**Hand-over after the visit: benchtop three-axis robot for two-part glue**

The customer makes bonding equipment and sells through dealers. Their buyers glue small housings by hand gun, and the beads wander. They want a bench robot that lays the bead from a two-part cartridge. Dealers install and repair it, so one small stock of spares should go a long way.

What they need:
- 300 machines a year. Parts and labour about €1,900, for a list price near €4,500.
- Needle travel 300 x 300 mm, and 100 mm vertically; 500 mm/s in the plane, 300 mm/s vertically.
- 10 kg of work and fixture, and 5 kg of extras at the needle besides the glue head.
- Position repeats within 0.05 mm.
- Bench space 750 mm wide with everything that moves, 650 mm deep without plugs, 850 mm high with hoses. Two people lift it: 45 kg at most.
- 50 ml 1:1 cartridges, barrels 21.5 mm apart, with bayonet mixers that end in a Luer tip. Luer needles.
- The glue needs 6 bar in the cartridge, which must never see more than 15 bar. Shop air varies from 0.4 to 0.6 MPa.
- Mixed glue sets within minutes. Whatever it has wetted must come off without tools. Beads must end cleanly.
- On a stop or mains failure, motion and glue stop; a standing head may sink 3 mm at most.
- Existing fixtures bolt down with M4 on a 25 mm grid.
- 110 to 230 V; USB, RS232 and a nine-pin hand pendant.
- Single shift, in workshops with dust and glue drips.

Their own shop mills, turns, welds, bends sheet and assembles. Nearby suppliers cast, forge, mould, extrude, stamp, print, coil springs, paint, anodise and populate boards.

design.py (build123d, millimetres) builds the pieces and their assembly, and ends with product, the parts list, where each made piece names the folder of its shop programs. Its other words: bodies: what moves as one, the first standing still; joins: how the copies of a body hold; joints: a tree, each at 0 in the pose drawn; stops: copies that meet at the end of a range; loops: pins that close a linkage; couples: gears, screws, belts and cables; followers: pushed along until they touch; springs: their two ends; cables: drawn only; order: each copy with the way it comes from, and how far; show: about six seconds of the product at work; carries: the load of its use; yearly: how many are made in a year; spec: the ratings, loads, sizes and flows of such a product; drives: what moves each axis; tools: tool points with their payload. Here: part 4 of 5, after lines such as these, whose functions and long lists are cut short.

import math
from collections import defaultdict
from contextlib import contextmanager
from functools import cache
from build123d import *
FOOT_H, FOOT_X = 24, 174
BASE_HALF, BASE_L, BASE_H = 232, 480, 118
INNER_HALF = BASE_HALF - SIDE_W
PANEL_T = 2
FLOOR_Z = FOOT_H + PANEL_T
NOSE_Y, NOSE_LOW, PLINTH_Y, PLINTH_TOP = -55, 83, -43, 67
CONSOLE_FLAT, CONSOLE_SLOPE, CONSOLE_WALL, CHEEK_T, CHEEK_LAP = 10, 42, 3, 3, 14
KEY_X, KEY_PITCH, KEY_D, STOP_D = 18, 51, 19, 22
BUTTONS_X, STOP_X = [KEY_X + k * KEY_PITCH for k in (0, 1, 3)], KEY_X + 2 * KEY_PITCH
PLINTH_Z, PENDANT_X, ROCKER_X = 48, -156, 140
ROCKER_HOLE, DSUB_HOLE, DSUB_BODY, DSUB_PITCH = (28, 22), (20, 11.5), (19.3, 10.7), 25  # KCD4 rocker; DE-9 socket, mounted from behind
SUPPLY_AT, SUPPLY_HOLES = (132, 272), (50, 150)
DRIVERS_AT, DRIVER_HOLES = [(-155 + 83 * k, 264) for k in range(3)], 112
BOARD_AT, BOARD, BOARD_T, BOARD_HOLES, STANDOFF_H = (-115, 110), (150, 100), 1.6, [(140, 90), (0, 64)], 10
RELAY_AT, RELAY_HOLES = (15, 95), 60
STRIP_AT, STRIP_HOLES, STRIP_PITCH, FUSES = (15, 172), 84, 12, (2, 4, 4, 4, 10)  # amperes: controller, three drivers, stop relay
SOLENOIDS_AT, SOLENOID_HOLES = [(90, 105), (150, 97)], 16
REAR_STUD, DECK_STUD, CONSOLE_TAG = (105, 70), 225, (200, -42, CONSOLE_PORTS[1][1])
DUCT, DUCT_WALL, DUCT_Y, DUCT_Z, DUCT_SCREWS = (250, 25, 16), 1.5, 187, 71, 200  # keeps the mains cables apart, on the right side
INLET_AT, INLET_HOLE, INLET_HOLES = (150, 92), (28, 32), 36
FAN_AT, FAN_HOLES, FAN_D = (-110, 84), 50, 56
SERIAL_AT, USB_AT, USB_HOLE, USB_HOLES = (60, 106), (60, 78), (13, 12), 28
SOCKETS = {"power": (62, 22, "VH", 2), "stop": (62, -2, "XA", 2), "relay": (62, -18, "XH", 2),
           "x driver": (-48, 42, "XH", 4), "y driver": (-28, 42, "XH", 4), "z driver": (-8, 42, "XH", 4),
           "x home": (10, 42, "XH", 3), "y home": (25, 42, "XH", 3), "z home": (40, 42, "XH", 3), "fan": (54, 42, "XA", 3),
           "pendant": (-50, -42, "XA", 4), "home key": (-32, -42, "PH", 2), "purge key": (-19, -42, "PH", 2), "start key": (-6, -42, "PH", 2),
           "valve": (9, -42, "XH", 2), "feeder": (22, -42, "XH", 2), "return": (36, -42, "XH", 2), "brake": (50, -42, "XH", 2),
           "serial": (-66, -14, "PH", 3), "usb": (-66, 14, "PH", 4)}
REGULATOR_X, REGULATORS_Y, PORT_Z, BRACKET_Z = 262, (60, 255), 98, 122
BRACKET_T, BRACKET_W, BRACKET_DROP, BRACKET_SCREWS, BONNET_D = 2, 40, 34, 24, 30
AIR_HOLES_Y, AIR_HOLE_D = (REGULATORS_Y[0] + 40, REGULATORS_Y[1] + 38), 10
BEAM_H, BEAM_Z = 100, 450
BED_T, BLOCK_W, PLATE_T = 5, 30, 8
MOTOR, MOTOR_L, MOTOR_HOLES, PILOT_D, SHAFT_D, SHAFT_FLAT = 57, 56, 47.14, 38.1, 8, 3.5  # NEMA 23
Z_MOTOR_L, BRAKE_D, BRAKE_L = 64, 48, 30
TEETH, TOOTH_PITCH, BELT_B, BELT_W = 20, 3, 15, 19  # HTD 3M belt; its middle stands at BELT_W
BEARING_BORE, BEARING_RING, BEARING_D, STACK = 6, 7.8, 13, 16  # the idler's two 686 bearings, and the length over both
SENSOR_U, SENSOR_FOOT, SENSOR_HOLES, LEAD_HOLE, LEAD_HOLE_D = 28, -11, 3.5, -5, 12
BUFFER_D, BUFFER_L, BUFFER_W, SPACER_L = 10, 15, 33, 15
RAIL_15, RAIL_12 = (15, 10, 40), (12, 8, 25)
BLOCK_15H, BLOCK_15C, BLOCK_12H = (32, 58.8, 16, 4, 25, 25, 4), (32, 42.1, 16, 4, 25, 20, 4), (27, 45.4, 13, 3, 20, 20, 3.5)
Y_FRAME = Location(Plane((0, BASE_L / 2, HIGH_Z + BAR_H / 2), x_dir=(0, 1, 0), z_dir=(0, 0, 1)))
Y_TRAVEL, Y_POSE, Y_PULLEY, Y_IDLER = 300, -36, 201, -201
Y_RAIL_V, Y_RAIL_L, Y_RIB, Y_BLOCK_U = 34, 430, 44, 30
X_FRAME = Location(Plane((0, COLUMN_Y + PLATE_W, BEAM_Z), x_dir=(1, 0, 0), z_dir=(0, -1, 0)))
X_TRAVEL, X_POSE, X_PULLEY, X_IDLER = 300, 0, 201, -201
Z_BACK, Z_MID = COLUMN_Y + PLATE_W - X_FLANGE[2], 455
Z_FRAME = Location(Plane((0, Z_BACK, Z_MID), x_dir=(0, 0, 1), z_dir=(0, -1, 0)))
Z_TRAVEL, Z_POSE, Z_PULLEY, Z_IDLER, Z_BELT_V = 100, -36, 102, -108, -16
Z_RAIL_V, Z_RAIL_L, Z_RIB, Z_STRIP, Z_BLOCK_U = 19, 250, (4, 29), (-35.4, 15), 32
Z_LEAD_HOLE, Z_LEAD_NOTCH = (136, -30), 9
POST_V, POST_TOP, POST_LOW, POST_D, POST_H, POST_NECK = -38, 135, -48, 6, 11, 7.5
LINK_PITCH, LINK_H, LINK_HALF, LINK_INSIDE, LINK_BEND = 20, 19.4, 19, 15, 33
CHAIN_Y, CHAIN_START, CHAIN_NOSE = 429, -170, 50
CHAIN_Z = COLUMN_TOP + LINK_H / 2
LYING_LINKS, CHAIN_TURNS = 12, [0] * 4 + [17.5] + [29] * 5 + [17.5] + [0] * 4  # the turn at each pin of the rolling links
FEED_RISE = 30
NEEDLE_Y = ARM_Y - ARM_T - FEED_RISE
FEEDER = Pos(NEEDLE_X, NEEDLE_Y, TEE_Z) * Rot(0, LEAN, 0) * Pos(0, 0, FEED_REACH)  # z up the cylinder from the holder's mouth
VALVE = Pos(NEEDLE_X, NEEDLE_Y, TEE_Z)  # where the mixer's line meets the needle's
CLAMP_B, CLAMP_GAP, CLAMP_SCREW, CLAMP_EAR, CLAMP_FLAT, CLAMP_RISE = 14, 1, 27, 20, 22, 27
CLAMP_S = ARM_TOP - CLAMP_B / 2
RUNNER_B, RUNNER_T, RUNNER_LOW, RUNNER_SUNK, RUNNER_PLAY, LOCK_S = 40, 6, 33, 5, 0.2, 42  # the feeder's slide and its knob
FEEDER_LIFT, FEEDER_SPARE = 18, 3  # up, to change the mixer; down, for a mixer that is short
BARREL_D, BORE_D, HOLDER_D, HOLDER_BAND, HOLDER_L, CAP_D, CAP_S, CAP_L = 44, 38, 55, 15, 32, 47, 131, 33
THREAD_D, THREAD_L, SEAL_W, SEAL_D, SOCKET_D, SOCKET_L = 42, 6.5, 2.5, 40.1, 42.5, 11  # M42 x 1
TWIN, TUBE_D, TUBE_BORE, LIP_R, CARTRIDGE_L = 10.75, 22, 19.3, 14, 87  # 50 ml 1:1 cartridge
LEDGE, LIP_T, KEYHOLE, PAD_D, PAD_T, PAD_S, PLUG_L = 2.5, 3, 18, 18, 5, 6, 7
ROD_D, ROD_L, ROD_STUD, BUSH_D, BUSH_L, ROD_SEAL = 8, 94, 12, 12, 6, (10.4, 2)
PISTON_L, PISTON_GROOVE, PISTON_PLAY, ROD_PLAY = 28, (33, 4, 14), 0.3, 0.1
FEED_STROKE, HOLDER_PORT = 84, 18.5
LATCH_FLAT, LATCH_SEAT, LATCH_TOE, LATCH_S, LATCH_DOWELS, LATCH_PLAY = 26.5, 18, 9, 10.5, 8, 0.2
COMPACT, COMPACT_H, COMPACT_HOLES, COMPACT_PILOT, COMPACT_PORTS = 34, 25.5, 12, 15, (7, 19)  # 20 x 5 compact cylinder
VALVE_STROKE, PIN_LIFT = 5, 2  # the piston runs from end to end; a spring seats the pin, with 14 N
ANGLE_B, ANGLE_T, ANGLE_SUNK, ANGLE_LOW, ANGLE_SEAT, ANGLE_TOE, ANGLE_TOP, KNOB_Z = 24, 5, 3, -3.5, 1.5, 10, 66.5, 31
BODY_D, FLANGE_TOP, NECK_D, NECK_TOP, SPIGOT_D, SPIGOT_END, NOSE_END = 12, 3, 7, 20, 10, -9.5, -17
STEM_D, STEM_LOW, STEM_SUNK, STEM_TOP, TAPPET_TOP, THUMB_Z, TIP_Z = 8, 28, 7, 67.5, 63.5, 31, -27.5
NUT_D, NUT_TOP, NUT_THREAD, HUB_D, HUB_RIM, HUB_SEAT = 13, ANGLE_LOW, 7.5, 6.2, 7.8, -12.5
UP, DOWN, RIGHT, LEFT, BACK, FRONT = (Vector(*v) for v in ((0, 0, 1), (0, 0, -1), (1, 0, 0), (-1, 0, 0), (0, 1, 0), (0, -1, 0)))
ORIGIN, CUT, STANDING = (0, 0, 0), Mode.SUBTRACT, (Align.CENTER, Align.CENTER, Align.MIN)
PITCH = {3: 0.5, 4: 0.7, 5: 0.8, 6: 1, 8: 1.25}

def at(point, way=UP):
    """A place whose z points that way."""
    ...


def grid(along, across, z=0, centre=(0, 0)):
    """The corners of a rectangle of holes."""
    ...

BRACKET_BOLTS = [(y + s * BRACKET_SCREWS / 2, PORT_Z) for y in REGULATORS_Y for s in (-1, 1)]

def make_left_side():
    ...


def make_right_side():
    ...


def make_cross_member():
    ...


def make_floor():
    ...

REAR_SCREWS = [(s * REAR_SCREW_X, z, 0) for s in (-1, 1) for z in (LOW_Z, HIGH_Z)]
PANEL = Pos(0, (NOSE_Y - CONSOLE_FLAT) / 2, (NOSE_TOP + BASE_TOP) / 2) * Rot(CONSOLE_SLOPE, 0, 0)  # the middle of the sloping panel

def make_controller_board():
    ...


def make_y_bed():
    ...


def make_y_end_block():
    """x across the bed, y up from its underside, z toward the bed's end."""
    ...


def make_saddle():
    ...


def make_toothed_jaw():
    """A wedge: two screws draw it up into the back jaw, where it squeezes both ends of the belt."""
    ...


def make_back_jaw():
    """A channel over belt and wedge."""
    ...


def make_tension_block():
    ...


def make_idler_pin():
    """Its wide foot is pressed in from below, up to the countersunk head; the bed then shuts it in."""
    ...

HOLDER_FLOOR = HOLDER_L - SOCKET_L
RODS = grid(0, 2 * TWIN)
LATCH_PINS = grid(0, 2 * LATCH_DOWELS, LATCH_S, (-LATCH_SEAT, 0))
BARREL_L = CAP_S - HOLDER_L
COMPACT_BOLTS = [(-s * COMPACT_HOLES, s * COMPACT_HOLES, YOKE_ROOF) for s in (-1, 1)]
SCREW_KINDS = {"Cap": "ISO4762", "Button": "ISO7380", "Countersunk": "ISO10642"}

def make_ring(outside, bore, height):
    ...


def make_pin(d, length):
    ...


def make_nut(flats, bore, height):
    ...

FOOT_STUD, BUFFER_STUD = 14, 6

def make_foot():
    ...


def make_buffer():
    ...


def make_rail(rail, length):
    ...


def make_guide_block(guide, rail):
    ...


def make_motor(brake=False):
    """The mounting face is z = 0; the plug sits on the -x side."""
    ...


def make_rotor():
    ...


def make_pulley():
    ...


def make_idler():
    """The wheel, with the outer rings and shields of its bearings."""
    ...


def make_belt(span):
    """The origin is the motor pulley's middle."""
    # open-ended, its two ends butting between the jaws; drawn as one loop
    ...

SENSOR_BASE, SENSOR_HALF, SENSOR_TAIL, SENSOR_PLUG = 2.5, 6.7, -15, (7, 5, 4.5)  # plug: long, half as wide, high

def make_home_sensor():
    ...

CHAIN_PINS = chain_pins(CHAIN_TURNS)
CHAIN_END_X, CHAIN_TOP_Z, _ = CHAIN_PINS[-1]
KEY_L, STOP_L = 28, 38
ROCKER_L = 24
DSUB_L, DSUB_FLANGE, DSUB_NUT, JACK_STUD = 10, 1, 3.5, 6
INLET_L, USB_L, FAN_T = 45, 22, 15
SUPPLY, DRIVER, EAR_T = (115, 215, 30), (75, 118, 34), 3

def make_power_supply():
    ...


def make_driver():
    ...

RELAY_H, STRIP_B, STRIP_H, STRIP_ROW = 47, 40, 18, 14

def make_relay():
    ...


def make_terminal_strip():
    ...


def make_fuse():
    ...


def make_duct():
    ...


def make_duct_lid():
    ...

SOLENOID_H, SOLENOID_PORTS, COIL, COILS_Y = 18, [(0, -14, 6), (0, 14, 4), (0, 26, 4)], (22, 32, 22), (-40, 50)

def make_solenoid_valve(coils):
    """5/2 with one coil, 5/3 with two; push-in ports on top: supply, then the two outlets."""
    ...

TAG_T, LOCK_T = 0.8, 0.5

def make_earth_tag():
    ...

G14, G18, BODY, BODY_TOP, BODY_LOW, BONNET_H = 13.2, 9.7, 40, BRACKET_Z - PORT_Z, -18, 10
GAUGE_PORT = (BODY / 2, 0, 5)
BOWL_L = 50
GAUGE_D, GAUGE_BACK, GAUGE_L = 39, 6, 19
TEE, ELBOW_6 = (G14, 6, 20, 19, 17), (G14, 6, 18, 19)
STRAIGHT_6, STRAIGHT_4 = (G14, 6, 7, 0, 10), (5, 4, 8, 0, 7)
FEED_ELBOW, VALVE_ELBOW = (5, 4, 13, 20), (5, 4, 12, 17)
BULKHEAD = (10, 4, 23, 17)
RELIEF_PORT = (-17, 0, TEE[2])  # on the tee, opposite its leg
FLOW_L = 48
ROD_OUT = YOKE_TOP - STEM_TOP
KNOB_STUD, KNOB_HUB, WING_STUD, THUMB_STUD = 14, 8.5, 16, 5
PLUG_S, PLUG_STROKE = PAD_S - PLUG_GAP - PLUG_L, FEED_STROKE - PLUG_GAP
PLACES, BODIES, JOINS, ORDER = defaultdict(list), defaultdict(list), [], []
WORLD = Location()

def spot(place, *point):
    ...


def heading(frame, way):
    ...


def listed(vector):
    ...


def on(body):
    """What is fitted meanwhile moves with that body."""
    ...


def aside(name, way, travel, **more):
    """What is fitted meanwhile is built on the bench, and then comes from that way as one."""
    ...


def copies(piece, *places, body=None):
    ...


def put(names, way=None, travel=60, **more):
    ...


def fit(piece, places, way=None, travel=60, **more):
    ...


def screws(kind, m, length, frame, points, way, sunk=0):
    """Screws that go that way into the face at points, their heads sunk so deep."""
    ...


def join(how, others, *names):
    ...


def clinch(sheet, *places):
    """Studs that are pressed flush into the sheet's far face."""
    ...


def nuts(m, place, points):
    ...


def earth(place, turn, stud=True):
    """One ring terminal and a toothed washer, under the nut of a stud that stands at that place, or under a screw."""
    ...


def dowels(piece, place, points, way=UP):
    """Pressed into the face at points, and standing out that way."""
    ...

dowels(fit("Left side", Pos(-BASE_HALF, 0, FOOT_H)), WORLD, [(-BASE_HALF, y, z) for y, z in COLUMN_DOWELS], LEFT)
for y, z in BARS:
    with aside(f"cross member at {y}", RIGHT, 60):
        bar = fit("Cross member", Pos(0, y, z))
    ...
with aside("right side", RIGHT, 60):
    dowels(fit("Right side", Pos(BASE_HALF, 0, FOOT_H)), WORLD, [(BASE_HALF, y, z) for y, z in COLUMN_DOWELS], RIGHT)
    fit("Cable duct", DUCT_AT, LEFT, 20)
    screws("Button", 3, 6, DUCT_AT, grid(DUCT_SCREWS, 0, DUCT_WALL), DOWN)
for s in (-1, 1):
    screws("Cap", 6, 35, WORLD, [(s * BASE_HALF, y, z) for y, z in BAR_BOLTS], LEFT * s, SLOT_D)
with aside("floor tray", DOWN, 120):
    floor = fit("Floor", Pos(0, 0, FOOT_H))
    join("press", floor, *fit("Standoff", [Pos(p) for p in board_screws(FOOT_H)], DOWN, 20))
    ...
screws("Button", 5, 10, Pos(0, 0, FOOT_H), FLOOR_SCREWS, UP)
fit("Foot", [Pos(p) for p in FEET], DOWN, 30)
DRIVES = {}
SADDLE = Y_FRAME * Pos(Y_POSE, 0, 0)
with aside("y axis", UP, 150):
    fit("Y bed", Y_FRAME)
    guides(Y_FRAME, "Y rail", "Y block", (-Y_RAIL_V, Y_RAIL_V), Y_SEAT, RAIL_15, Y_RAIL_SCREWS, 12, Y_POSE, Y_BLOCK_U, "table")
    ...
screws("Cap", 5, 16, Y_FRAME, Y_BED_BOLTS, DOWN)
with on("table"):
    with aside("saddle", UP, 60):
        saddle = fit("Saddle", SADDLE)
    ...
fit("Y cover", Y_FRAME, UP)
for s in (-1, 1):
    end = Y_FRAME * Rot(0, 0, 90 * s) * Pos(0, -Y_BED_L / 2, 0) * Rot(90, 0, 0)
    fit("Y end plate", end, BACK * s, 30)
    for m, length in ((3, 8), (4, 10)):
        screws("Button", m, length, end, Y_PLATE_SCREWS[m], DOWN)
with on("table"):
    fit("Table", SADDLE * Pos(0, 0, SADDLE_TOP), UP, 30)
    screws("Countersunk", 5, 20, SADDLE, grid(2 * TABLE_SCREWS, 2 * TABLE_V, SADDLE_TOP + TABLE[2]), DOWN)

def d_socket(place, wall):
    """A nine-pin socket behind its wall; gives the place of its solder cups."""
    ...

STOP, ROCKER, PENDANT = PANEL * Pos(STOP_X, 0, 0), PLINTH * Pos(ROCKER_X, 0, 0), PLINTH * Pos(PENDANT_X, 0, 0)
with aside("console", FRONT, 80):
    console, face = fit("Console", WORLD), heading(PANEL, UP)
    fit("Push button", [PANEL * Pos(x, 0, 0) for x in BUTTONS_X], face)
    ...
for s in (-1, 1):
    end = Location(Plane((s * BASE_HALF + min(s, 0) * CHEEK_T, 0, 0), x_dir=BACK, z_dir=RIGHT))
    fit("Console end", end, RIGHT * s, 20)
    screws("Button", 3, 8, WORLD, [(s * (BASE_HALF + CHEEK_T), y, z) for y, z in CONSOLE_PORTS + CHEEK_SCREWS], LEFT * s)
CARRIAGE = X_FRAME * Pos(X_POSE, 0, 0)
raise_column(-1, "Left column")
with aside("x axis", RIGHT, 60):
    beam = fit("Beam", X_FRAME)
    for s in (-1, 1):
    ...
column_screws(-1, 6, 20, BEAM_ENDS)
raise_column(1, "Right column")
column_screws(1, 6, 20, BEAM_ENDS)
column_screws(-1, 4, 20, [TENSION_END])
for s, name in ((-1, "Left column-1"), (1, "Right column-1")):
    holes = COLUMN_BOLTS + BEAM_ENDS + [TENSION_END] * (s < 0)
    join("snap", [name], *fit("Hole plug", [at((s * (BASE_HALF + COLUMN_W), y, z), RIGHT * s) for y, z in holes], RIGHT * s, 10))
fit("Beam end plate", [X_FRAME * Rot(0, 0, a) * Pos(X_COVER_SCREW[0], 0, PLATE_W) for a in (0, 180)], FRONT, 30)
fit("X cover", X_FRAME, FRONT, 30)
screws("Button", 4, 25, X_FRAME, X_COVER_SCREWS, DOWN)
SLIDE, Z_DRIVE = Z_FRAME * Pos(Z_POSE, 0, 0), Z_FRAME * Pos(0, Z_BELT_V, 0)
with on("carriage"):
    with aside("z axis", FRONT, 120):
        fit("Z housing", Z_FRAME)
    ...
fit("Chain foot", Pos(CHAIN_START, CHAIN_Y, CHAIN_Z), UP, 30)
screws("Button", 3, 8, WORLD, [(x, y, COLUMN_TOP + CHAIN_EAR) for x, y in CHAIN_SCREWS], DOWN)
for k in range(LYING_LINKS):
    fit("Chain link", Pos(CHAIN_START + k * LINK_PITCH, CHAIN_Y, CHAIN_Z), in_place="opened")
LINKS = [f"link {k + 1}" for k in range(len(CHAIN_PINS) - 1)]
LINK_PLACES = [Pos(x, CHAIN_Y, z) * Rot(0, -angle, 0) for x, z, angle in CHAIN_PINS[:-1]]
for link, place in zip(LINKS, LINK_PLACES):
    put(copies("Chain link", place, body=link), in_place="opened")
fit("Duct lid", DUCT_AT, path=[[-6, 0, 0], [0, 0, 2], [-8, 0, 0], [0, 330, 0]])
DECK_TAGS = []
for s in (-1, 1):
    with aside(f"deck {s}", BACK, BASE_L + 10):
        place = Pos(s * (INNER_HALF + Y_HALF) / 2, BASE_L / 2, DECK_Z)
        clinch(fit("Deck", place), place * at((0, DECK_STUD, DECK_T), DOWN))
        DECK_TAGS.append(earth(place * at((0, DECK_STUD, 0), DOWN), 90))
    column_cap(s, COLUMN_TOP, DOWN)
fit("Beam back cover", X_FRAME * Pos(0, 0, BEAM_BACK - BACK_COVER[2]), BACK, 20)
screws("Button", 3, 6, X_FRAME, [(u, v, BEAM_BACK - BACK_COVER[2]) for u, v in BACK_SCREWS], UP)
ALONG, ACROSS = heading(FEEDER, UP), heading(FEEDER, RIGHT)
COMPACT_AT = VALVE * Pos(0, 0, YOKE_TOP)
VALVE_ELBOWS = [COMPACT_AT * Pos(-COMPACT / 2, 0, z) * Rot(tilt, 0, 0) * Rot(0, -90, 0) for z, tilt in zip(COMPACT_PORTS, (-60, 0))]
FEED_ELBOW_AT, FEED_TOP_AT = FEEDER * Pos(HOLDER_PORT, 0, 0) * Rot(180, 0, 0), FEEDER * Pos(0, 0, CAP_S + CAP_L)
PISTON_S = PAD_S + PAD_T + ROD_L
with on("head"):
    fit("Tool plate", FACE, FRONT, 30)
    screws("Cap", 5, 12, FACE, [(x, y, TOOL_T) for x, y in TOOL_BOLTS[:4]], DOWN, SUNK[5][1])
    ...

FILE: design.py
with on("feeder"):
    with aside("feeder", None, None, path=[listed(ALONG * 12), [0, -90, 0]]):
        holder = fit("Cartridge holder", FEEDER)
        dowels(holder, FEEDER, LATCH_PINS, LEFT)
        fit("Rod seal", [FEEDER * Pos(p) for p in grid(0, 2 * TWIN, HOLDER_FLOOR - BUSH_L - ROD_SEAL[1] / 2)], ALONG, 30)
        join("press", holder, *fit("Rod bush", [FEEDER * Pos(p) for p in grid(0, 2 * TWIN, HOLDER_FLOOR - BUSH_L)], ALONG, 30))
        with aside("barrel", ALONG, 20):
            fit("Barrel", FEEDER * Pos(0, 0, HOLDER_L))
            for s, way in ((HOLDER_L - SEAL_W / 2, -ALONG), (CAP_S + SEAL_W / 2, ALONG)):
                fit("Barrel seal", FEEDER * Pos(0, 0, s), way, 15)
        with on("plunger"):
            with aside("plunger", ALONG, 140):
                fit("Piston", FEEDER * Pos(0, 0, PISTON_S))
                fit("Piston seal", FEEDER * Pos(0, 0, PISTON_S + PISTON_GROOVE[2]), ALONG, 20)
                fit("Push rod", [FEEDER * Pos(p) for p in grid(0, 2 * TWIN, PAD_S + PAD_T)], -ALONG, 20)
            fit("Push pad", [FEEDER * Pos(p) for p in grid(0, 2 * TWIN, PAD_S)], -ALONG, 20)
            screws("Countersunk", 4, 12, FEEDER, grid(0, 2 * TWIN, PAD_S), UP)
        fit("Cylinder cap", FEEDER * Pos(0, 0, CAP_S), ALONG, 20)
        fit("Straight fitting", FEED_TOP_AT, ALONG, 15)
        fit("Feeder elbow", FEED_ELBOW_AT, -ALONG, 15)
        plugs = [copies("Cartridge plug", FEEDER * Pos(p), body=f"plug {k}")[0] for k, p in zip("ab", grid(0, 2 * TWIN, PLUG_S))]
        put(copies("Cartridge", FEEDER) + plugs, path=[listed(-ACROSS * KEYHOLE), listed(-ALONG * 7), [0, -60, 0]])
        put(copies("Mixer", FEEDER) + copies("Mixer element", FEEDER), -ALONG, 15,
            turn={"at": listed(FEEDER.position), "axis": listed(ALONG), "angle": 90})
        fit("Cartridge latch", FEEDER, -ACROSS, 25)
        fit("Wing screw", FEEDER * at((-LATCH_FLAT, 0, LATCH_S), LEFT) * Rot(0, 0, 90), -ACROSS, 20)
    join("clamp", ["Barrel-1"], *fit("Clamp cap", FEEDER * Pos(0, 0, CLAMP_S), FRONT, 40))
    screws("Cap", 4, 30, FEEDER, grid(2 * CLAMP_SCREW, 0, CLAMP_S, (0, -CLAMP_EAR)), BACK)

# ---------------------------------------------------------------- regulators
REGULATORS = [Pos(REGULATOR_X, y, PORT_Z) for y in REGULATORS_Y]
INLET_PORT, OUTLET_PORT = at(FRONT * (BODY / 2), FRONT), at(BACK * (BODY / 2), BACK) * Rot(0, 0, 180)
join("snap", ["Right side-1"], *fit("Grommet", [at((BASE_HALF, y, PORT_Z), RIGHT) for y in AIR_HOLES_Y], RIGHT, 35))
fit("Regulator bracket", [Pos(BASE_HALF, y, BRACKET_Z + BRACKET_T) * Rot(180, 0, 0) for y in REGULATORS_Y], RIGHT)
screws("Button", 4, 8, WORLD, [(BASE_HALF + BRACKET_T, y, z) for y, z in BRACKET_BOLTS], LEFT)
for place, name, inlet, outlet in zip(REGULATORS, ("Filter regulator", "Regulator"), ("Air coupling", "Air fitting"), ("Air tee", "Air elbow")):
    with aside(name.lower(), DOWN, 75):
        put(copies(name, place) + copies(name + " knob", place * Pos(0, 0, BODY_TOP + BONNET_H)))
        gauge = place * at(GAUGE_PORT, RIGHT)
        dial = gauge * Pos(0, 0, GAUGE_BACK + GAUGE_L)
        put(copies("Gauge", gauge) + copies("Gauge dial", dial) + copies("Gauge bezel", dial), RIGHT, 20)
        fit(inlet, place * INLET_PORT, FRONT, 20)
        fit(outlet, place * OUTLET_PORT, BACK, 20)
        if name == "Filter regulator":
            fit("Relief valve", place * OUTLET_PORT * at(RELIEF_PORT, LEFT), RIGHT, 20)
            fit("Bowl", place * Pos(0, 0, BODY_LOW), DOWN, 30)
            fit("Drain", place * Pos(0, 0, BODY_LOW - BOWL_L), DOWN, 20)
    fit("Lock ring", place * Pos(0, 0, BODY_TOP + BRACKET_T), UP, 50)


# ---------------------------------------------------------------- rear panel; with it off, the decks slide out and lay the electrics open
REAR = at((0, BASE_L + PANEL_T, 0), FRONT)  # x right, y up, z into the base
OUTWARD, INSIDE = Rot(0, 180, 0), REAR * Pos(0, 0, PANEL_T)
with aside("rear panel", BACK, 80):
    clinch(fit("Rear panel", REAR), REAR * Pos(*REAR_STUD))
    REAR_TAG = earth(INSIDE * Pos(*REAR_STUD), 180)
    fit("Mains inlet", REAR * Pos(*INLET_AT) * OUTWARD, BACK)
    screws("Button", 3, 8, REAR, grid(INLET_HOLES, 0, -3, INLET_AT), UP)
    fit("Fan", INSIDE * Pos(*FAN_AT), FRONT)
    screws("Button", 4, 20, REAR, grid(FAN_HOLES, FAN_HOLES, 0, FAN_AT), UP)
    nuts(4, INSIDE, grid(FAN_HOLES, FAN_HOLES, FAN_T, FAN_AT))
    fit("USB socket", INSIDE * Pos(*USB_AT) * OUTWARD, FRONT)
    screws("Button", 3, 8, REAR, grid(USB_HOLES, 0, 0, USB_AT), UP)
    SERIAL_CUPS = d_socket(REAR * Pos(*SERIAL_AT) * OUTWARD, PANEL_T)
    nuts(3, INSIDE, grid(INLET_HOLES, 0, 0, INLET_AT))
screws("Button", 4, 10, REAR, REAR_SCREWS, UP)

# ================================================================ cables and air tubes
# Rails: mains 110-230 V, up to 4 A: fused, filtered inlet -> two-pole rocker -> power supply.
#   Earth: inlet -> its own stud in the floor; five more studs -> supply, console, rear panel, both decks. The frame is screwed to the floor on bare faces.
#   24 V, 14.6 A: power supply -> 2.5 mm2 -> terminal strip with fuses: 2 A -> 0.5 mm2 -> controller (1.5 A);
#     10 A -> 1.5 mm2 -> the stop relay's contact -> three of 4 A -> 0.75 mm2 -> drivers (3 A each).
#   24 V behind the stop button's closed contact and the controller's voltage monitor, which opens at 22 V without the program:
#     relay coil, the solenoid valves' three coils, Z brake. 5 V and 3.3 V: on the controller.
# X, Y, Z motor: its driver's motor plug, by a four-core cable; each driver takes step, direction and enable from the controller.
# Z brake: the controller's brake socket, by a cable that runs beside the Z motor's. Home sensors: the three home sockets (24 V).
# Keys, stop button, pendant, RS232, USB, fan, relay coil, solenoid valves: the controller's socket of that name.
# Air: coupling -> filter regulator (sealed at 0.35 MPa) -> tee with relief valve (fully open at 0.38 MPa) -> feeder solenoid -> feeder;
#   and on -> second regulator (0.2 MPa at most) -> valve solenoid
#   -> compact cylinder. Without current the glue valve shuts, and the feeder solenoid goes to its centre, which shuts off the supply
#   and vents both sides of the piston: the feeder stands still, without force.
# Each cable is drawn as one, with its return core inside, and the terminal strip's bridges are left out
CABLES, BLACK, DARK, GREY, RED, EARTH, AIR = [], "black rubber", "black plastic", "grey plastic", "red plastic", "green plastic", "clear"


def bent(d, corners, body="frame"):
    """Points and directions of a run of straights, its corners rounded to three and a half diameters."""
    points = [Vector(*p) for p in corners]
    ways = [(b - a).normalized() for a, b in zip(points, points[1:])]
    through = [(points[0], ways[0])]
    for p, a, b in zip(points[1:], ways, ways[1:]):
        lead = 3.5 * d * math.tan(math.radians(a.get_angle(b)) / 2)
        through += [(p - a * lead, a), (p + b * lead, b)]
    through.append((points[-1], ways[-1]))
    return [[body, listed(p), listed(way)] for k, (p, way) in enumerate(through) if k == 0 or (p - through[k - 1][0]).length > 0.5]


def cable(d, finish, *parts):
    CABLES.append({"d": d, "finish": finish, "through": [point for part in parts for point in part]})


def wire(d, finish, *corners):
    cable(d, finish, bent(d, corners))


def over(d, finish, start, end, z, *via):
    """Up from one terminal, along at that height, and down to another."""
    wire(d, finish, start, *[(p[0], p[1], z) for p in (start, *via, end)], end)


def socket(name):
    return (BOARD_AT[0] + SOCKETS[name][0], BOARD_AT[1] + SOCKETS[name][1], FOOT_H + STANDOFF_H + BOARD_T)


def to_board(d, finish, name, z, *corners):
    wire(d, finish, *corners, (*socket(name)[:2], z), socket(name))


def supply(way):
    return (SUPPLY_AT[0] + 9.5 * (way - 4), SUPPLY_AT[1] + SUPPLY[1] / 2 - 8, FLOOR_Z + 18)


def terminal(way, row):
    return (STRIP_AT[0] + STRIP_PITCH * (way - 2.5), STRIP_AT[1] + STRIP_ROW * row, FLOOR_Z + STRIP_H)


def relay(x, y):
    return (RELAY_AT[0] + x, RELAY_AT[1] + y, FLOOR_Z + RELAY_H)


def driver(axis, y):
    x0, y0 = DRIVERS_AT["xzy".index(axis)]
    return (x0 + 27, y0 + y, FLOOR_Z + DRIVER[2] + 8)


def port(valve, k):
    return (SOLENOIDS_AT[valve][0], SOLENOIDS_AT[valve][1] + SOLENOID_PORTS[k][1], FLOOR_Z + SOLENOID_H + 10)


def coil(valve, k):
    return (SOLENOIDS_AT[valve][0], SOLENOIDS_AT[valve][1] + COILS_Y[k], FLOOR_Z + COIL[2])


def tail(tag):
    """The mouth of a ring terminal, and the wire's first corner beyond it."""
    return [spot(tag, x, 0, 2) for x in (16, 30)]


def strap(tag, z, *way):
    """An earth wire that rises from a tag on the floor to that height."""
    wire(2.5, EARTH, *tail(tag), (*tail(tag)[1][:2], z), *way)


INLET_Y, ROCKER_Y, DUCT_X = BASE_L + PANEL_T - INLET_L, PLINTH_Y + ROCKER_L, INNER_HALF - DUCT[2] / 2
wire(6, BLACK, (156, INLET_Y, 96), (156, 410, 96), (DUCT_X, 370, DUCT_Z + 4), (DUCT_X, 35, DUCT_Z + 4), (146, 5, 50), (146, ROCKER_Y, 50))
wire(6, BLACK, (134, ROCKER_Y, 50), (134, 12, 50), (DUCT_X, 44, DUCT_Z - 4), (DUCT_X, 330, DUCT_Z - 4), (*supply(8)[:2], DUCT_Z - 4), supply(8))
strap(EARTH_TAG, 60, (144, 415, 84), (144, INLET_Y, 84))
strap(BOND_TAGS[0], 62, (*supply(6)[:2], 62), supply(6))
strap(BOND_TAGS[1], 50, (66, 332, 50), (66, 40, 50), (150, 0, 72), *tail(CONSOLE_EARTH)[::-1])
strap(BOND_TAGS[2], 50, (75, 450, 54), *tail(REAR_TAG)[::-1])
strap(BOND_TAGS[3], 56, (100, 410, 90), *tail(DECK_TAGS[1])[::-1])
strap(BOND_TAGS[4], 56, (-100, 400, 56), *tail(DECK_TAGS[0])[::-1])
over(7, RED, supply(1), terminal(5, 1), 78, (66, 340), (66, 215))
over(4, RED, terminal(0, -1), socket("power"), 62)
over(6, RED, terminal(4, -1), relay(8, 14), 96)
over(6, RED, relay(-8, 14), terminal(2, -1), 96)
over(3, GREY, relay(0, -16), socket("relay"), 88)
for k, axis in enumerate("xzy"):
    over(5, RED, terminal(k + 1, 1), driver(axis, 2), 86 + 5 * k, *[(driver(axis, 0)[0] + 20, 200), (driver(axis, 0)[0] + 20, 240)][axis == "y":])
    over(4, GREY, socket(f"{axis} driver"), driver(axis, -32), 84 + 8 * k)
for k, (name, x) in enumerate(zip(("home key", "purge key", "start key"), BUTTONS_X)):
    back = spot(PANEL, x, 0, -KEY_L - 28 - 5 * k)
    to_board(3, GREY, name, back[2], spot(PANEL, x, 0, -KEY_L), back, (x - 20, 22 + 4 * k, back[2]), (socket(name)[0], 22 + 4 * k, back[2]))
back = spot(STOP, 0, 0, -STOP_L - 14)
to_board(4, GREY, "stop", back[2], spot(STOP, 0, 0, -STOP_L), back, (100, 38, back[2]), (-24, 38, back[2]), (-24, socket("stop")[1], back[2]))
wire(5, GREY, PENDANT_CUPS, (PENDANT_X, -10, PLINTH_Z), (PENDANT_X, 25, 62), (*socket("pendant")[:2], 62), socket("pendant"))
for valve, name in ((0, "valve"), (1, "feeder")):
    over(4, GREY, coil(valve, 0), socket(name), 64 + 5 * valve, (30, 48), (-62, 48))
over(4, GREY, coil(1, 1), socket("return"), 74, (112, 140), (112, 54), (-45, 54))
to_board(4, GREY, "serial", 103, SERIAL_CUPS, (60, 450, 106), (60, 394, 103), (-196, 394, 103),
         (-196, 140, 103))
to_board(4, GREY, "usb", 64, (USB_AT[0], BASE_L - USB_L, USB_AT[1]), (60, 430, 78), (60, 388, 64), (-199, 388, 64), (-199, 160, 64))
to_board(2.5, BLACK, "fan", 76, (FAN_AT[0], BASE_L - FAN_T, FAN_AT[1]), (FAN_AT[0], 445, FAN_AT[1]), (-85, 400, 76), (-85, 190, 76))
wire(5, BLACK, driver("y", 32), (*driver("y", 32)[:2], 92), (0, 350, 92), (0, 380, 75), spot(Y_FRAME, Y_PULLEY - MOTOR / 2 - 7, 0, 7 - MOTOR_L))


def sensor_lead(frame, home):
    """From the sensor's plug through the bed."""
    u, w = home + LEAD_HOLE - 2, BED_T + 1.6
    return [spot(frame, home + SENSOR_U + SENSOR_TAIL - SENSOR_PLUG[0], 0, w), spot(frame, u, 0, w), spot(frame, u, 0, -25)]


to_board(2.5, GREY, "y home", 99, *sensor_lead(Y_FRAME, Y_TRAVEL / 2), (-62, 330, 99), (-62, 200, 99))

COLUMN_X, RISER_X, BRIDGE_Z = -250, -200, 456


def up_the_column(start, z, lane, x, *via):
    """From a terminal in the base through the left side and up the column."""
    return [start, *[(p[0], p[1], z) for p in (start, *via, (x, 392), (x, lane), (COLUMN_X, lane))]]


def through_the_chain(d, corners, lane, box):
    """On into the beam, up into the chain, link by link, and into the motor box."""
    rise = [(COLUMN_X, lane, BRIDGE_Z), (RISER_X, lane, BRIDGE_Z), (RISER_X, lane, CHAIN_Z), (CHAIN_PINS[0][0] - LINK_PITCH / 2, lane, CHAIN_Z)]
    links = [[link, listed(spot(place, LINK_PITCH / 2, lane - CHAIN_Y, 0)), listed(heading(place, RIGHT))] for link, place in zip(LINKS, LINK_PLACES)]
    return bent(d, corners + rise) + links + bent(d, [(CHAIN_END_X - LINK_PITCH / 2, lane, CHAIN_TOP_Z), *box], "carriage")


wire(5, BLACK, *up_the_column(driver("x", 32), 88, 448, -168), (COLUMN_X, 448, BEAM_Z), (100, 448, BEAM_Z), (130, 457, BEAM_Z),
     spot(X_FRAME, X_PULLEY - MOTOR / 2 - 7, 0, 7 - MOTOR_L))
wire(2.5, GREY, *up_the_column(socket("x home"), 80, 454, -160, (-110, 200), (-110, 340)), (COLUMN_X, 454, 466), (100, 454, 466),
     *sensor_lead(X_FRAME, X_TRAVEL / 2)[::-1])
Z_LEAD, Z_PLUG = spot(Z_FRAME, *Z_LEAD_HOLE, BED_T + 1.6), spot(Z_DRIVE, Z_PULLEY + MOTOR / 2 + 3.7, -3, 2 - Z_MOTOR_L)
BRAKE_X = -Z_BELT_V - (BRAKE_D + MOTOR) / 4
Z_SENSOR = spot(Z_DRIVE, Z_TRAVEL / 2 + SENSOR_U + SENSOR_TAIL - SENSOR_PLUG[0] / 2, -SENSOR_PLUG[1], BED_T + 1.6)
cable(2.5, GREY, through_the_chain(2.5, up_the_column(socket("z home"), 72, 416.2, -194, (-105, 200), (-105, 345)), 416.2,
                                   [(Z_LEAD[0], 416.2, CHAIN_TOP_Z), Z_LEAD, (Z_LEAD[0] + 2, *Z_SENSOR[1:]), Z_SENSOR]))
cable(5, BLACK, through_the_chain(5, up_the_column(driver("z", 32), 88, 420.2, -186), 420.2, [(28, 420.2, CHAIN_TOP_Z), Z_PLUG]))
cable(2.5, BLACK, through_the_chain(2.5, up_the_column(socket("brake"), 76, 424.2, -182, (-30, 150), (-30, 345)), 424.2,
                                    [(BRAKE_X, 424.2, CHAIN_TOP_Z), (BRAKE_X, 424.2, Z_MID + Z_PULLEY + 6)]))

tee, elbow, straight = REGULATORS[0] * OUTLET_PORT, REGULATORS[1] * OUTLET_PORT, REGULATORS[1] * INLET_PORT
wire(6, AIR, spot(tee, 0, 0, TEE[2] + TEE[4]), spot(straight, 0, 0, STRAIGHT_6[2] + STRAIGHT_6[4]))
wire(6, AIR, spot(tee, TEE[3], 0, TEE[2]), (190, AIR_HOLES_Y[0], PORT_Z), (*port(1, 0)[:2], PORT_Z), port(1, 0))
wire(6, AIR, spot(elbow, ELBOW_6[3], 0, ELBOW_6[2]), (176, AIR_HOLES_Y[1], PORT_Z), (176, 200, 84), (120, 150, 84), (120, 115, 84),
     (*port(0, 0)[:2], 84), port(0, 0))
for k, place in enumerate(BULKHEAD_PLACES):
    lane, start, end = 427.9 + 4.2 * k, port(k // 2, 1 + k % 2), spot(place, 0, 0, -18)
    x, y = 97 + 5 * k, 347 + 5 * k
    cable(4, AIR, through_the_chain(4, up_the_column(start, 94, lane, -177 + 5 * k, (x, 190), (x, y), (-150, y)), lane,
                                    [(-24, lane, CHAIN_TOP_Z), (-24, lane, 545), (*end[:2], 545), end]))


def mouth(body, place, fitting, leaving):
    """Where a tube leaves or enters a fitting."""
    _, _, rise, reach, *through = fitting
    point, way = ((reach, 0, rise), RIGHT) if reach else ((0, 0, rise + through[0]), UP)
    return [[body, listed(spot(place, *point)), listed(heading(place, way) * (1 if leaving else -1))]]


def pair(ties, side):
    """One of two tubes side by side through their ties."""
    return [[body, listed(spot(place, side * 2.1, 0, 0)), listed(heading(place, UP))] for body, place in ties]


VALVE_TIES = [("carriage", at((-13, 268, 543), (0.1, -0.3, -1))), ("head", at((-13, 252, 417), (-0.1, -0.12, -1)))]
FEED_TIES = [(body, at(point, way) * Rot(0, 0, 90))
             for body, point, way in (("carriage", (-2, 392, 640), (1, -0.3, 0.45)), ("head", (101, 335, 660), (1, -0.6, -0.1)),
                                      ("head", (176, 272, 623), (1, -0.8, -1)))]
FLOW = Pos(215, NEEDLE_Y, 528) * Rot(0, -13, 0)
for k, side in enumerate((-1, 1)):
    cable(4, AIR, mouth("carriage", BULKHEAD_PLACES[k], BULKHEAD, True), [["carriage", [-28 + 4.2 * k, 310, 615], [0.2, -0.8, -0.5]]],
          pair(VALVE_TIES, side),
          mouth("head", VALVE_ELBOWS[1 - k], VALVE_ELBOW, False))
cable(4, AIR, mouth("carriage", BULKHEAD_PLACES[2], BULKHEAD, True), pair(FEED_TIES, 1), [["feeder", [189, 246, 577], [0, -0.2, -1]]],
      mouth("feeder", FEED_TOP_AT, STRAIGHT_4, False))
cable(4, AIR, mouth("carriage", BULKHEAD_PLACES[3], BULKHEAD, True), pair(FEED_TIES, -1),
      [["feeder", listed(spot(FLOW, 0, 0, FLOW_L / 2)), listed(heading(FLOW, DOWN))]])
cable(4, AIR, [["feeder", listed(spot(FLOW, 0, 0, -FLOW_L / 2)), listed(heading(FLOW, DOWN))], ["feeder", [226, NEEDLE_Y, 460], [0, 0, -1]],
               ["feeder", [214, NEEDLE_Y, 408], [-0.5, 0, -1]],
               ["feeder", [180, NEEDLE_Y, 371], [-1, 0, -0.65]], ["feeder", [143, NEEDLE_Y, 358], [-1, 0, 0]]],
      mouth("feeder", FEED_ELBOW_AT, FEED_ELBOW, False))
put(copies("Flow control", FLOW, body="feeder"), FRONT, 30)  # it hangs in its tube, and counts to the feeder
TIE = [((9, 1, 0), LEFT), ((0, 3.2, 0), LEFT), ((-5.3, 0, 0), FRONT), ((0, -3.2, 0), RIGHT), ((5.3, 0, 0), BACK)]  # once round both tubes
for body, place in VALVE_TIES + FEED_TIES:
    cable(2.4, DARK, [[body, listed(spot(place, *point)), listed(heading(place, way))] for point, way in TIE])


# ================================================================ parts list
ALU, WHITE, ZINC, STEEL = "aluminium", "#eeeef3 paint", "zinc steel", "stainless steel"
A6061, A6063, A5052, DC01 = "aluminium 6061-T6", "aluminium 6063-T6", "aluminium 5052-H32", "steel DC01"


def thread(male, d, pitch, start, way, length):
    return {"male": male, "d": d, "pitch": pitch, "from": listed(Vector(*start)), "to": listed(Vector(*start) + way * length)}


def tapped(points, way, d, length, pitch=None):
    return [thread(False, d, pitch or PITCH[d], p, way, length) for p in points]


def studded(d, length, pitch=None, start=ORIGIN, way=DOWN):
    return [thread(True, d, pitch or PITCH[d], start, way, length)]


MADE = {  # material, finish
    "Left side": (A6063, ALU), "Right side": (A6063, ALU), "Cross member": (A6061, ALU), "Floor": (DC01, WHITE), "Rear panel": (DC01, WHITE),
    "Deck": (DC01, WHITE), "Console": (A6063, ALU), "Console end": (A5052, ALU), "Regulator bracket": (DC01, "black paint"),
    "Controller board": ("FR4", "green plastic"), "Left column": (A6063, ALU), "Right column": (A6063, ALU), "Column cap": (A5052, ALU),
    "Y bed": (A6063, ALU), "Beam": (A6063, ALU), "Z housing": (A6063, ALU), "Y cover": (A6063, ALU), "X cover": (A6063, ALU), "Z cover": (A6063, ALU),
    "Beam end plate": (A6061, ALU), "Beam back cover": (A5052, ALU), "Y end plate": (A5052, ALU), "Y end block": (A6061, ALU),
    "Z bottom cap": (A6061, ALU), "Z top cap": (A6061, ALU), "Motor box": (A6063, ALU), "Motor box floor": (A5052, ALU),
    "Saddle": (A6061, ALU), "Table": (A6061, ALU), "X carriage": (A6061, "#303236 anodised aluminium"), "Z carriage": (A6061, ALU),
    "Toothed jaw": (A6061, ALU), "Back jaw": (A6061, ALU), "Home flag": (DC01, ZINC), "Tension block": ("mild steel S235", ZINC),
    "Idler pin": ("steel C45", "blackened steel"), "Spring post": ("stainless steel 303", STEEL), "Balance spring": ("spring steel", "blackened steel"),
    "Tool plate": (A6061, ALU), "Head plate": (A6061, ALU), "Feeder arm": (A6061, ALU), "Clamp base": (A6061, ALU), "Clamp cap": (A6061, ALU),
    "Cartridge holder": (A6061, ALU), "Barrel": (A6061, ALU), "Cylinder cap": (A6061, ALU), "Piston": ("acetal (POM)", "white plastic"),
    "Push rod": ("stainless steel 303", STEEL), "Push pad": ("acetal (POM)", "white plastic"), "Cartridge latch": (A6061, ALU),
    "Valve bracket": (A6061, ALU), "Needle angle": ("brass C360", "brass"), "Valve body": ("PP", "#e2e4ee plastic"),
    "Tappet": ("stainless steel 303", STEEL), "Valve pin": ("stainless steel 303", STEEL), "Needle nut": ("stainless steel 303", STEEL),
    "Seal sleeve": ("acetal (POM)", "white plastic"), "Tappet stem": ("stainless steel 303", STEEL), "Seat spring": ("spring steel", "blackened steel"),
    "Mixer socket": ("PP", "#e2e4ee plastic"), "Knob cone": ("stainless steel 303", STEEL), "Feeder slide": ("mild steel S235", ZINC)}
MADE_THREADS = {
    "Z housing": tapped([(POST_TOP, POST_V, Z_STRIP[1])], DOWN, 3, 7), "Z carriage": tapped([(POST_LOW, POST_V, BLOCK_W)], UP, 3, PLATE_T),
    "Spring post": studded(3, 6),
    "Cartridge holder": tapped([(0, 0, HOLDER_L - SEAL_W)], DOWN, THREAD_D, THREAD_L, 1),
    "Cylinder cap": tapped([(0, 0, SEAL_W)], UP, THREAD_D, THREAD_L, 1),
    "Barrel": studded(THREAD_D, THREAD_L, 1, (0, 0, -SEAL_W)) + studded(THREAD_D, THREAD_L, 1, (0, 0, BARREL_L + SEAL_W), UP),
    "Piston": tapped(RODS, UP, 5, ROD_STUD + 1), "Push rod": studded(5, ROD_STUD, None, (0, 0, ROD_L), UP),
    "Valve body": studded(SPIGOT_D, ANGLE_LOW - SPIGOT_END + 1, 1, (0, 0, SPIGOT_END), UP),
    "Needle nut": tapped([(0, 0, NUT_TOP)], DOWN, SPIGOT_D, NUT_THREAD, 1)}


def bought(name, finish, material, grams=None, threads=None):
    return {"bought": name, "finish": finish, "material": material, **({"grams": grams} if grams else {}),
            **({"threads": threads} if threads else {})}


def guide(name, grams, size=None):
    return bought(name, STEEL, "steel", grams, size and tapped(grid(size[5], size[4], size[2]), DOWN, 3, size[6]))


def fitting(name, size, finish=DARK):
    return bought(name, finish, "plastic", None, studded(size[0], 4.5 if size[0] < 8 else 8, {5: 0.8, 10: 1, G14: 1.337}[size[0]]))


STEPPER, BRAKED = "stepper motor NEMA 23, 1.2 N m, 3 A", "stepper motor NEMA 23, 1.5 N m, 3 A, with power-off brake 2 N m, 24 V 5 W"
IDLER, TRUNKING = "toothed idler HTD 3M, 20 teeth, on two ball bearings, bore 6", "cable duct 25 x 16 with lid, 250 long"
CHAIN, MUSHROOM, MAINS_SWITCH = "cable chain 15 x 30, R38", "emergency stop switch 22 mm, normally closed, 24 V 3 A", "rocker switch KCD4, two poles, 250 V 16 A"
CYLINDER, CARTRIDGE = "compact air cylinder 20 x 5, double acting", "two-part cartridge 50 ml, 1:1"
FILTER = "air filter regulator G1/4, sealed at 0.35 MPa"
MIXER, DSUB = "static mixer 5.4 mm, 12 elements, Luer tip", "D-sub socket, 9 pins, with threaded flange"
REGULATOR_THREADS = (tapped([FRONT * (BODY / 2)], BACK, G14, 10, 1.337) + tapped([BACK * (BODY / 2)], FRONT, G14, 10, 1.337) + tapped([GAUGE_PORT],
        LEFT, G18, 8, 0.907)
                     + studded(BONNET_D, BONNET_H, 1.5, (0, 0, BODY_TOP), UP))

BOUGHT = {
    **{name: {"bought": f"{SCREW_KINDS[name.split()[0]]} {name.split()[-1]}", "finish": STEEL}
       for name in PLACES if name.split()[0] in SCREW_KINDS and " screw " in name},
    "Set screw M4x4": {"bought": "ISO4026 M4x4"}, "Nut M3": {"bought": "ISO4032 M3"}, "Washer M3": {"bought": "ISO7089 M3"},
    "Nut M4": {"bought": "ISO4032 M4"}, "Dowel 4x10": {"bought": "ISO2338 4x10"}, "Dowel 2x8": {"bought": "ISO2338 2x8"},
    "Standoff": {"bought": "STANDOFF M3x10"}, "Stud M4x10": {"bought": "STUD M4x10"},
    "Toothed washer": bought("toothed lock washer DIN 6798 A 4.3", ZINC, "spring steel"),
    **{name: {"bought": f"ORING {size}", "material": f"rubber {compound}"}
       for name, size, compound in (("Rod seal", "8x1.5", "NBR"), ("Barrel seal", "40x1.5", "NBR"), ("Piston seal", "33x3", "NBR"),
                                    ("Tappet seal", "2x1.5", "EPDM"))},
    "Rod bush": bought("sintered bronze bush 8 x 12 x 6", "bronze", "sintered bronze"),
    "Foot": bought("rubber foot 40 x 24 with M6 stud", BLACK, "rubber", 30, studded(6, FOOT_STUD, None, (0, 0, FOOT_H), UP)),
    "Buffer": bought("polyurethane buffer 10 x 15, 90 Shore A, with M4 stud", BLACK, "TPU", None, studded(4, BUFFER_STUD)),
    "Buffer spacer": bought("hexagon spacer M4 x 15, male and female", ZINC, "steel", None,
                            studded(4, BUFFER_STUD) + tapped([(0, 0, SPACER_L)], DOWN, 4, BUFFER_STUD + 2)),
    "Hole plug": bought("hole plug 11", DARK, "PA6"), "Edge guard": bought("rectangular grommet 50 x 40, for a wall of 5", BLACK, "rubber"),
    "Y rail": guide("linear guide MGN15H, rail 430", 455), "Y block": guide("linear guide MGN15H, rail 430", 92, BLOCK_15H),
    "X rail": guide("linear guide MGN12H, rail 420", 273), "X block": guide("linear guide MGN12H, rail 420", 54, BLOCK_12H),
    "Z rail": guide("linear guide MGN15C, rail 250", 265), "Z block": guide("linear guide MGN15C, rail 250", 59, BLOCK_15C),
    "Motor": bought(STEPPER, "black paint", "steel", 520), "Motor rotor": bought(STEPPER, STEEL, "steel", 180),
    "Brake motor": bought(BRAKED, "black paint", "steel", 920), "Brake motor rotor": bought(BRAKED, STEEL, "steel", 180),
    "Pulley": bought("timing pulley HTD 3M, 20 teeth, bore 8", ALU, "aluminium", None,
                     [t for way in (RIGHT, BACK) for t in tapped([way * (SHAFT_D / 2)], way, 4, 4)]),
    "Idler": bought(IDLER, ALU, "aluminium"), "Idler hub": bought(IDLER, STEEL, "steel"),
    "Long belt": bought(f"timing belt HTD 3M-15, steel cord, {2 * (X_PULLEY - X_IDLER) + TEETH * TOOTH_PITCH} long", BLACK, "TPU", 40),
    "Short belt": bought(f"timing belt HTD 3M-15, steel cord, {2 * (Z_PULLEY - Z_IDLER) + TEETH * TOOTH_PITCH} long", BLACK, "TPU", 22),
    "Home sensor": bought("slotted optical sensor 5-24 V, NPN, with plug", DARK, "plastic"),
    "Chain link": bought(CHAIN, DARK, "PA6"), "Chain foot": bought(CHAIN, DARK, "PA6"), "Chain head": bought(CHAIN, DARK, "PA6"),
    "Push button": bought("push button switch 19 mm, 24 V 2 A", "chrome", "stainless steel", 18, studded(KEY_D, 16, 1)),
    "Button nut": bought("panel nut M19 x 1", "chrome", "brass", None, tapped([ORIGIN], UP, KEY_D, 3, 1)),
    "Stop collar": bought(MUSHROOM, "#f0a818 plastic", "plastic", None, studded(STOP_D, 14, 1)),
    "Stop head": bought(MUSHROOM, "#d01414 plastic", "plastic"),
    "Stop contacts": bought(MUSHROOM, DARK, "plastic", None, tapped([(0, 0, -CONSOLE_WALL)], DOWN, STOP_D, 12, 1)),
    "Rocker frame": bought(MAINS_SWITCH, DARK, "PA6"), "Rocker": bought(MAINS_SWITCH, "#b01418 plastic", "PC"),
    "Socket shell": bought(DSUB, "chrome", "steel", None, tapped(grid(DSUB_PITCH, 0, DSUB_FLANGE), DOWN, 3, DSUB_FLANGE + DSUB_NUT)),
    "Socket insert": bought(DSUB, "#1858b8 plastic", "plastic"),
    "Jack screw": bought("D-sub jack screw M3", "chrome", "brass", None, studded(3, JACK_STUD)),
    "Mains inlet": bought("mains inlet IEC C14 with slow fuse 6.3 A and filter, 250 V", DARK, "plastic", 60),
    "USB socket": bought("USB-B panel socket", DARK, "plastic", None, tapped(grid(USB_HOLES, 0), DOWN, 3, 8)),
    "Fan": bought("fan 60 x 15, 24 V 2 W", DARK, "plastic", 35),
    "Power supply": bought("power supply 110-230 V to 24 V, 350 W, with terminal cover", ZINC, "aluminium", 760,
                           tapped(grid(*SUPPLY_HOLES), UP, 4, 5)),
    "Stepper driver": bought("stepper driver 20-50 V, 4.2 A", "black paint", "aluminium", 280),
    "Stop relay": bought("power relay, coil 24 V, contact 25 A", DARK, "plastic", 90),
    "Terminal strip": bought("terminal strip, 6 ways in two tiers, 25 A, with five blade holders", DARK, "plastic", 80),
    **{f"Fuse {amperes} A": bought(f"mini blade fuse {amperes} A, 32 V", RED, "plastic") for amperes in FUSES},
    "Cable duct": bought(TRUNKING, GREY, "PVC"), "Duct lid": bought(TRUNKING, GREY, "PVC"),
    "Feeder solenoid valve": bought("solenoid valve 5/3, centre exhausted, 24 V 2.5 W", "#c8ccd0 plastic", "aluminium", 180,
                                    tapped(grid(SOLENOID_HOLES, 0), UP, 4, 8)),
    "Solenoid valve": bought("solenoid valve 5/2, 24 V 2.5 W", "#c8ccd0 plastic", "aluminium", 120, tapped(grid(SOLENOID_HOLES, 0), UP, 4, 8)),
    "Earth tag": bought("ring terminal M4", "brass", "copper"),
    "Filter regulator": bought(FILTER, "black paint", "aluminium", 190, REGULATOR_THREADS),
    "Bowl": bought(FILTER, "clear", "PC"), "Drain": bought(FILTER, "chrome", "brass"),
    "Regulator": bought("air regulator G1/4, 0.02 to 0.2 MPa", "black paint", "aluminium", 170, REGULATOR_THREADS),
    "Regulator knob": bought("air regulator G1/4, 0.02 to 0.2 MPa", DARK, "plastic"),
    "Filter regulator knob": bought(FILTER, DARK, "plastic"), "Grommet": bought("sleeve grommet 10 x 26", BLACK, "rubber"),
    "Lock ring": bought("regulator lock ring M30 x 1.5", "#c01828 plastic", "plastic", None,
                        tapped([ORIGIN], UP, BONNET_D, BONNET_H - BRACKET_T, 1.5)),
    "Gauge": bought("pressure gauge 40 mm, 1 MPa", "black paint", "steel", 45, studded(G18, 7, 0.907)),
    "Gauge bezel": bought("pressure gauge 40 mm, 1 MPa", "chrome", "steel"),
    "Gauge dial": bought("pressure gauge 40 mm, 1 MPa", "white plastic", "plastic"),
    "Air coupling": bought("quick coupling G1/4", "copper", "brass", 70, studded(G14, 9, 1.337)),
    "Air tee": bought("push-in tee G1/4, tube 6, bore 2.5, with G1/8 port", DARK, "plastic", None,
                      studded(G14, 8, 1.337) + tapped([RELIEF_PORT], RIGHT, G18, 8, 0.907)),
    "Relief valve": bought("relief valve G1/8, fully open at 0.38 MPa", "brass", "brass", None, studded(G18, 7, 0.907)),
    "Air elbow": fitting("push-in elbow G1/4, tube 6", ELBOW_6),
    "Air fitting": fitting("push-in fitting G1/4, tube 6", STRAIGHT_6, "chrome"),
    "Straight fitting": fitting("push-in fitting M5, tube 4", STRAIGHT_4, "chrome"), "Feeder elbow": fitting("push-in elbow M5, tube 4", FEED_ELBOW),
    "Valve elbow": fitting("metal push-in elbow M5, tube 4", VALVE_ELBOW, "chrome"),
    "Bulkhead elbow": fitting("push-in bulkhead elbow M10 x 1, tube 4", BULKHEAD),
    "Flow control": bought("in-line flow control, tube 4", DARK, "plastic"),
    "Compact cylinder": bought(CYLINDER, ALU, "aluminium", 60,
                               tapped([(x, y, 0) for x, y, _ in COMPACT_BOLTS], UP, 4, 12) + tapped([(-COMPACT / 2, 0, z) for z in COMPACT_PORTS],
                                       RIGHT, 5, 5)),
    "Compact piston": bought(CYLINDER, STEEL, "steel", 15, tapped([(0, 0, -ROD_OUT)], UP, 4, 8)),
    "Clamp knob": bought("star knob 25 with M5 stud", DARK, "plastic", None, studded(5, KNOB_STUD)),
    "Wing screw": bought("wing screw M4 x 16", STEEL, "stainless steel", None, studded(4, WING_STUD)),
    "Thumb screw": bought("knurled thumb screw M3 x 5", STEEL, "stainless steel", None, studded(3, THUMB_STUD)),
    "Cartridge": bought(CARTRIDGE, "white plastic", "PP"), "Cartridge plug": bought(CARTRIDGE, "white plastic", "HDPE"),
    "Mixer": bought(MIXER, "clear", "PP"), "Mixer element": bought(MIXER, "white plastic", "PP"),
    "Needle": bought("tapered dispensing needle, Luer hub, bore 0.6", "#d8d4dc plastic", "PP")}


# ================================================================ motion
def joint(name, kind, on_body, moves, place, way, span=None, **more):
    return {"name": name, "type": kind, "on": on_body, "moves": moves, "at": listed(place.position), "axis": listed(heading(place, way)),
            **({"range": span} if span else {}), **more}


def travel(stroke, pose):
    return [-stroke / 2 - pose, stroke / 2 - pose]


JOINTS = [
    joint("y", "slide", "frame", "table", SADDLE * Pos(0, 0, BELT_W), RIGHT, travel(Y_TRAVEL, Y_POSE)),
    joint("x", "slide", "frame", "carriage", CARRIAGE * Pos(0, 0, BELT_W), RIGHT, travel(X_TRAVEL, X_POSE)),
    joint("z", "slide", "carriage", "head", SLIDE * Pos(0, Z_RAIL_V, BELT_W), RIGHT, travel(Z_TRAVEL, Z_POSE)),
    joint("feeder lift", "slide", "head", "feeder", FEEDER * Pos(0, FEED_RISE, LOCK_S), UP, [0, FEEDER_LIFT], holds_by=FEEDER_LOCK),
    joint("feeder", "slide", "feeder", "plunger", FEEDER * Pos(0, 0, PISTON_S), DOWN, [0, FEED_STROKE]),
    joint("valve", "slide", "head", "tappet", COMPACT_AT, UP, [0, VALVE_STROKE]),
    joint("pin", "slide", "head", "pin", VALVE * Pos(0, 0, NECK_TOP), UP, [0, PIN_LIFT]),
    *[joint(f"plug {k}", "slide", "feeder", f"plug {k}", FEEDER * Pos(p), DOWN, [0, PLUG_STROKE]) for k, p in zip("ab", RODS)],
    *[joint(f"{axis} {wheel}", "hinge", d["on"], f"{axis} {wheel}", d["frame"] * Pos(d[u], 0, BELT_W), UP) for axis, d in DRIVES.items()
      for wheel, u in (("rotor", "pulley_u"), ("idler", "idler_u"))],
    joint("stop button", "slide", "frame", "stop head", STOP, DOWN, [0, 4], holds_by=["Stop head-1", "Stop collar-1"]),
    joint("mains switch", "hinge", "frame", "rocker", ROCKER * Pos(0, 0, -2), BACK, [0, 17], holds_by=["Rocker-1", "Rocker frame-1"]),
    *[joint(link, "hinge", last, link, place, FRONT, [-turn, LINK_BEND - turn], limp=True)
      for link, last, place, turn in zip(LINKS, ["frame", *LINKS], LINK_PLACES, CHAIN_TURNS)]]

# The steppers: N mm at full speed, N mm standing, and full speed in mm a second (500 and 300 rpm).
STEPPERS, TURN_PER_MM = {"x": (800, 1200, 500), "y": (800, 1200, 500), "z": (1100, 1500, 300)}, 360 / (TEETH * TOOTH_PITCH)
FEED_AIR, VALVE_AIR = (0.35, 0.38), (0.15, 0.2)  # MPa, usual and most
FEED_AREA, VALVE_AREA = math.pi * BORE_D**2 / 4, math.pi * (20**2 - STEM_D**2) / 4
GLUE_BAR = round(10 * FEED_AIR[1] * BORE_D**2 / (2 * TUBE_BORE**2))
FREE_LINKS = (LINKS[7], LINKS[-1])


def rolled(x):
    """The chain's hinges when the carriage stands at x: the bend rolls half as far."""
    shift = x / 2 / LINK_PITCH
    whole, part = math.floor(shift), shift % 1
    turn = lambda k: CHAIN_TURNS[k] if 0 <= k < len(CHAIN_TURNS) else 0
    return {"x": x, **{link: (1 - part) * turn(k - whole) + part * turn(k - whole - 1) - turn(k)
                       for k, link in enumerate(LINKS) if link not in FREE_LINKS}}


def sweep(start, end, seconds, feed=None):
    """X from start to end, one link of the chain at a time."""
    count = abs(end - start) // (2 * LINK_PITCH)
    return [{"move": {**rolled(start + (end - start) * k / count), **({"feeder": feed[0] + (feed[1] - feed[0]) * k / count} if feed else {})},
             "seconds": seconds / count, "steady": True} for k in range(1, count + 1)]


SHOW = [{"move": {"z": 80, "y": -110}, "seconds": 0.8}, *sweep(0, -80, 0.4), {"move": {"y": 90}, "seconds": 0.7},
        {"move": {"z": -12}, "seconds": 0.5},
        {"move": {"valve": VALVE_STROKE, "feeder": 2}, "seconds": 0.2}, *sweep(-80, 80, 0.9, (2, 16)),
        {"move": {"y": -20, "feeder": 26}, "seconds": 0.7, "steady": True},
        *sweep(80, -80, 0.9, (26, 40)), {"move": {"y": 90, "feeder": 50}, "seconds": 0.7, "steady": True}, {"move": {"valve": 0}, "seconds": 0.2},
        {"move": {"z": 60, "y": 0}, "seconds": 0.5}, *sweep(-80, 0, 0.4)]

if __name__ == "__main__":
    assembly = Compound(children=[
        *[place * make_left_side() for place in PLACES["Left side"]],  # Left side
        *[place * make_cross_member() for place in PLACES["Cross member"]],  # Cross member
        *[place * make_right_side() for place in PLACES["Right side"]],  # Right side
        *[place * make_duct() for place in PLACES["Cable duct"]],  # Cable duct
        *[place * make_duct_lid() for place in PLACES["Duct lid"]],  # Duct lid
        *[place * make_floor() for place in PLACES["Floor"]],  # Floor
        *[place * make_ring(4.2, 3, STANDOFF_H) for place in PLACES["Standoff"]],  # Standoff
        *[place * make_pin(4, 10) for place in PLACES["Stud M4x10"]],  # Stud M4x10
        *[place * make_earth_tag() for place in PLACES["Earth tag"]],  # Earth tag
        *[place * make_ring(8, 4.3, LOCK_T) for place in PLACES["Toothed washer"]],  # Toothed washer
        *[place * make_nut(7, 4, 3.2) for place in PLACES["Nut M4"]],  # Nut M4
        *[place * make_controller_board() for place in PLACES["Controller board"]],  # Controller board
        *[place * make_power_supply() for place in PLACES["Power supply"]],  # Power supply
        *[place * make_driver() for place in PLACES["Stepper driver"]],  # Stepper driver
        *[place * make_relay() for place in PLACES["Stop relay"]],  # Stop relay
        *[place * make_terminal_strip() for place in PLACES["Terminal strip"]],  # Terminal strip
        *[place * make_fuse() for place in PLACES["Fuse 2 A"]],  # Fuse 2 A
        *[place * make_fuse() for place in PLACES["Fuse 4 A"]],  # Fuse 4 A
        *[place * make_fuse() for place in PLACES["Fuse 10 A"]],  # Fuse 10 A
        *[place * make_solenoid_valve(1) for place in PLACES["Solenoid valve"]],  # Solenoid valve
        *[place * make_solenoid_valve(2) for place in PLACES["Feeder solenoid valve"]],  # Feeder solenoid valve
        *[place * make_foot() for place in PLACES["Foot"]],  # Foot
        *[place * make_y_bed() for place in PLACES["Y bed"]],  # Y bed
        *[place * make_rail(RAIL_15, Y_RAIL_L) for place in PLACES["Y rail"]],  # Y rail
        *[place * make_guide_block(BLOCK_15H, RAIL_15) for place in PLACES["Y block"]],  # Y block
        *[place * make_motor() for place in PLACES["Motor"]],  # Motor
        *[place * make_rotor() for place in PLACES["Motor rotor"]],  # Motor rotor
        *[place * make_pulley() for place in PLACES["Pulley"]],  # Pulley
        *[place * make_tension_block() for place in PLACES["Tension block"]],  # Tension block
        *[place * make_idler_pin() for place in PLACES["Idler pin"]],  # Idler pin
        *[place * make_idler() for place in PLACES["Idler"]],  # Idler
        *[place * make_ring(BEARING_RING, BEARING_BORE, STACK) for place in PLACES["Idler hub"]],  # Idler hub
        *[place * make_ring(7, 3.2, 0.5) for place in PLACES["Washer M3"]],  # Washer M3
        *[place * make_home_sensor() for place in PLACES["Home sensor"]],  # Home sensor
        *[place * make_belt(X_PULLEY - X_IDLER) for place in PLACES["Long belt"]],  # Long belt
        *[place * make_y_end_block() for place in PLACES["Y end block"]],  # Y end block
        *[place * make_buffer() for place in PLACES["Buffer"]],  # Buffer
        *[place * make_saddle() for place in PLACES["Saddle"]],  # Saddle
        *[place * make_toothed_jaw() for place in PLACES["Toothed jaw"]],  # Toothed jaw
        *[place * make_back_jaw() for place in PLACES["Back jaw"]],  # Back jaw
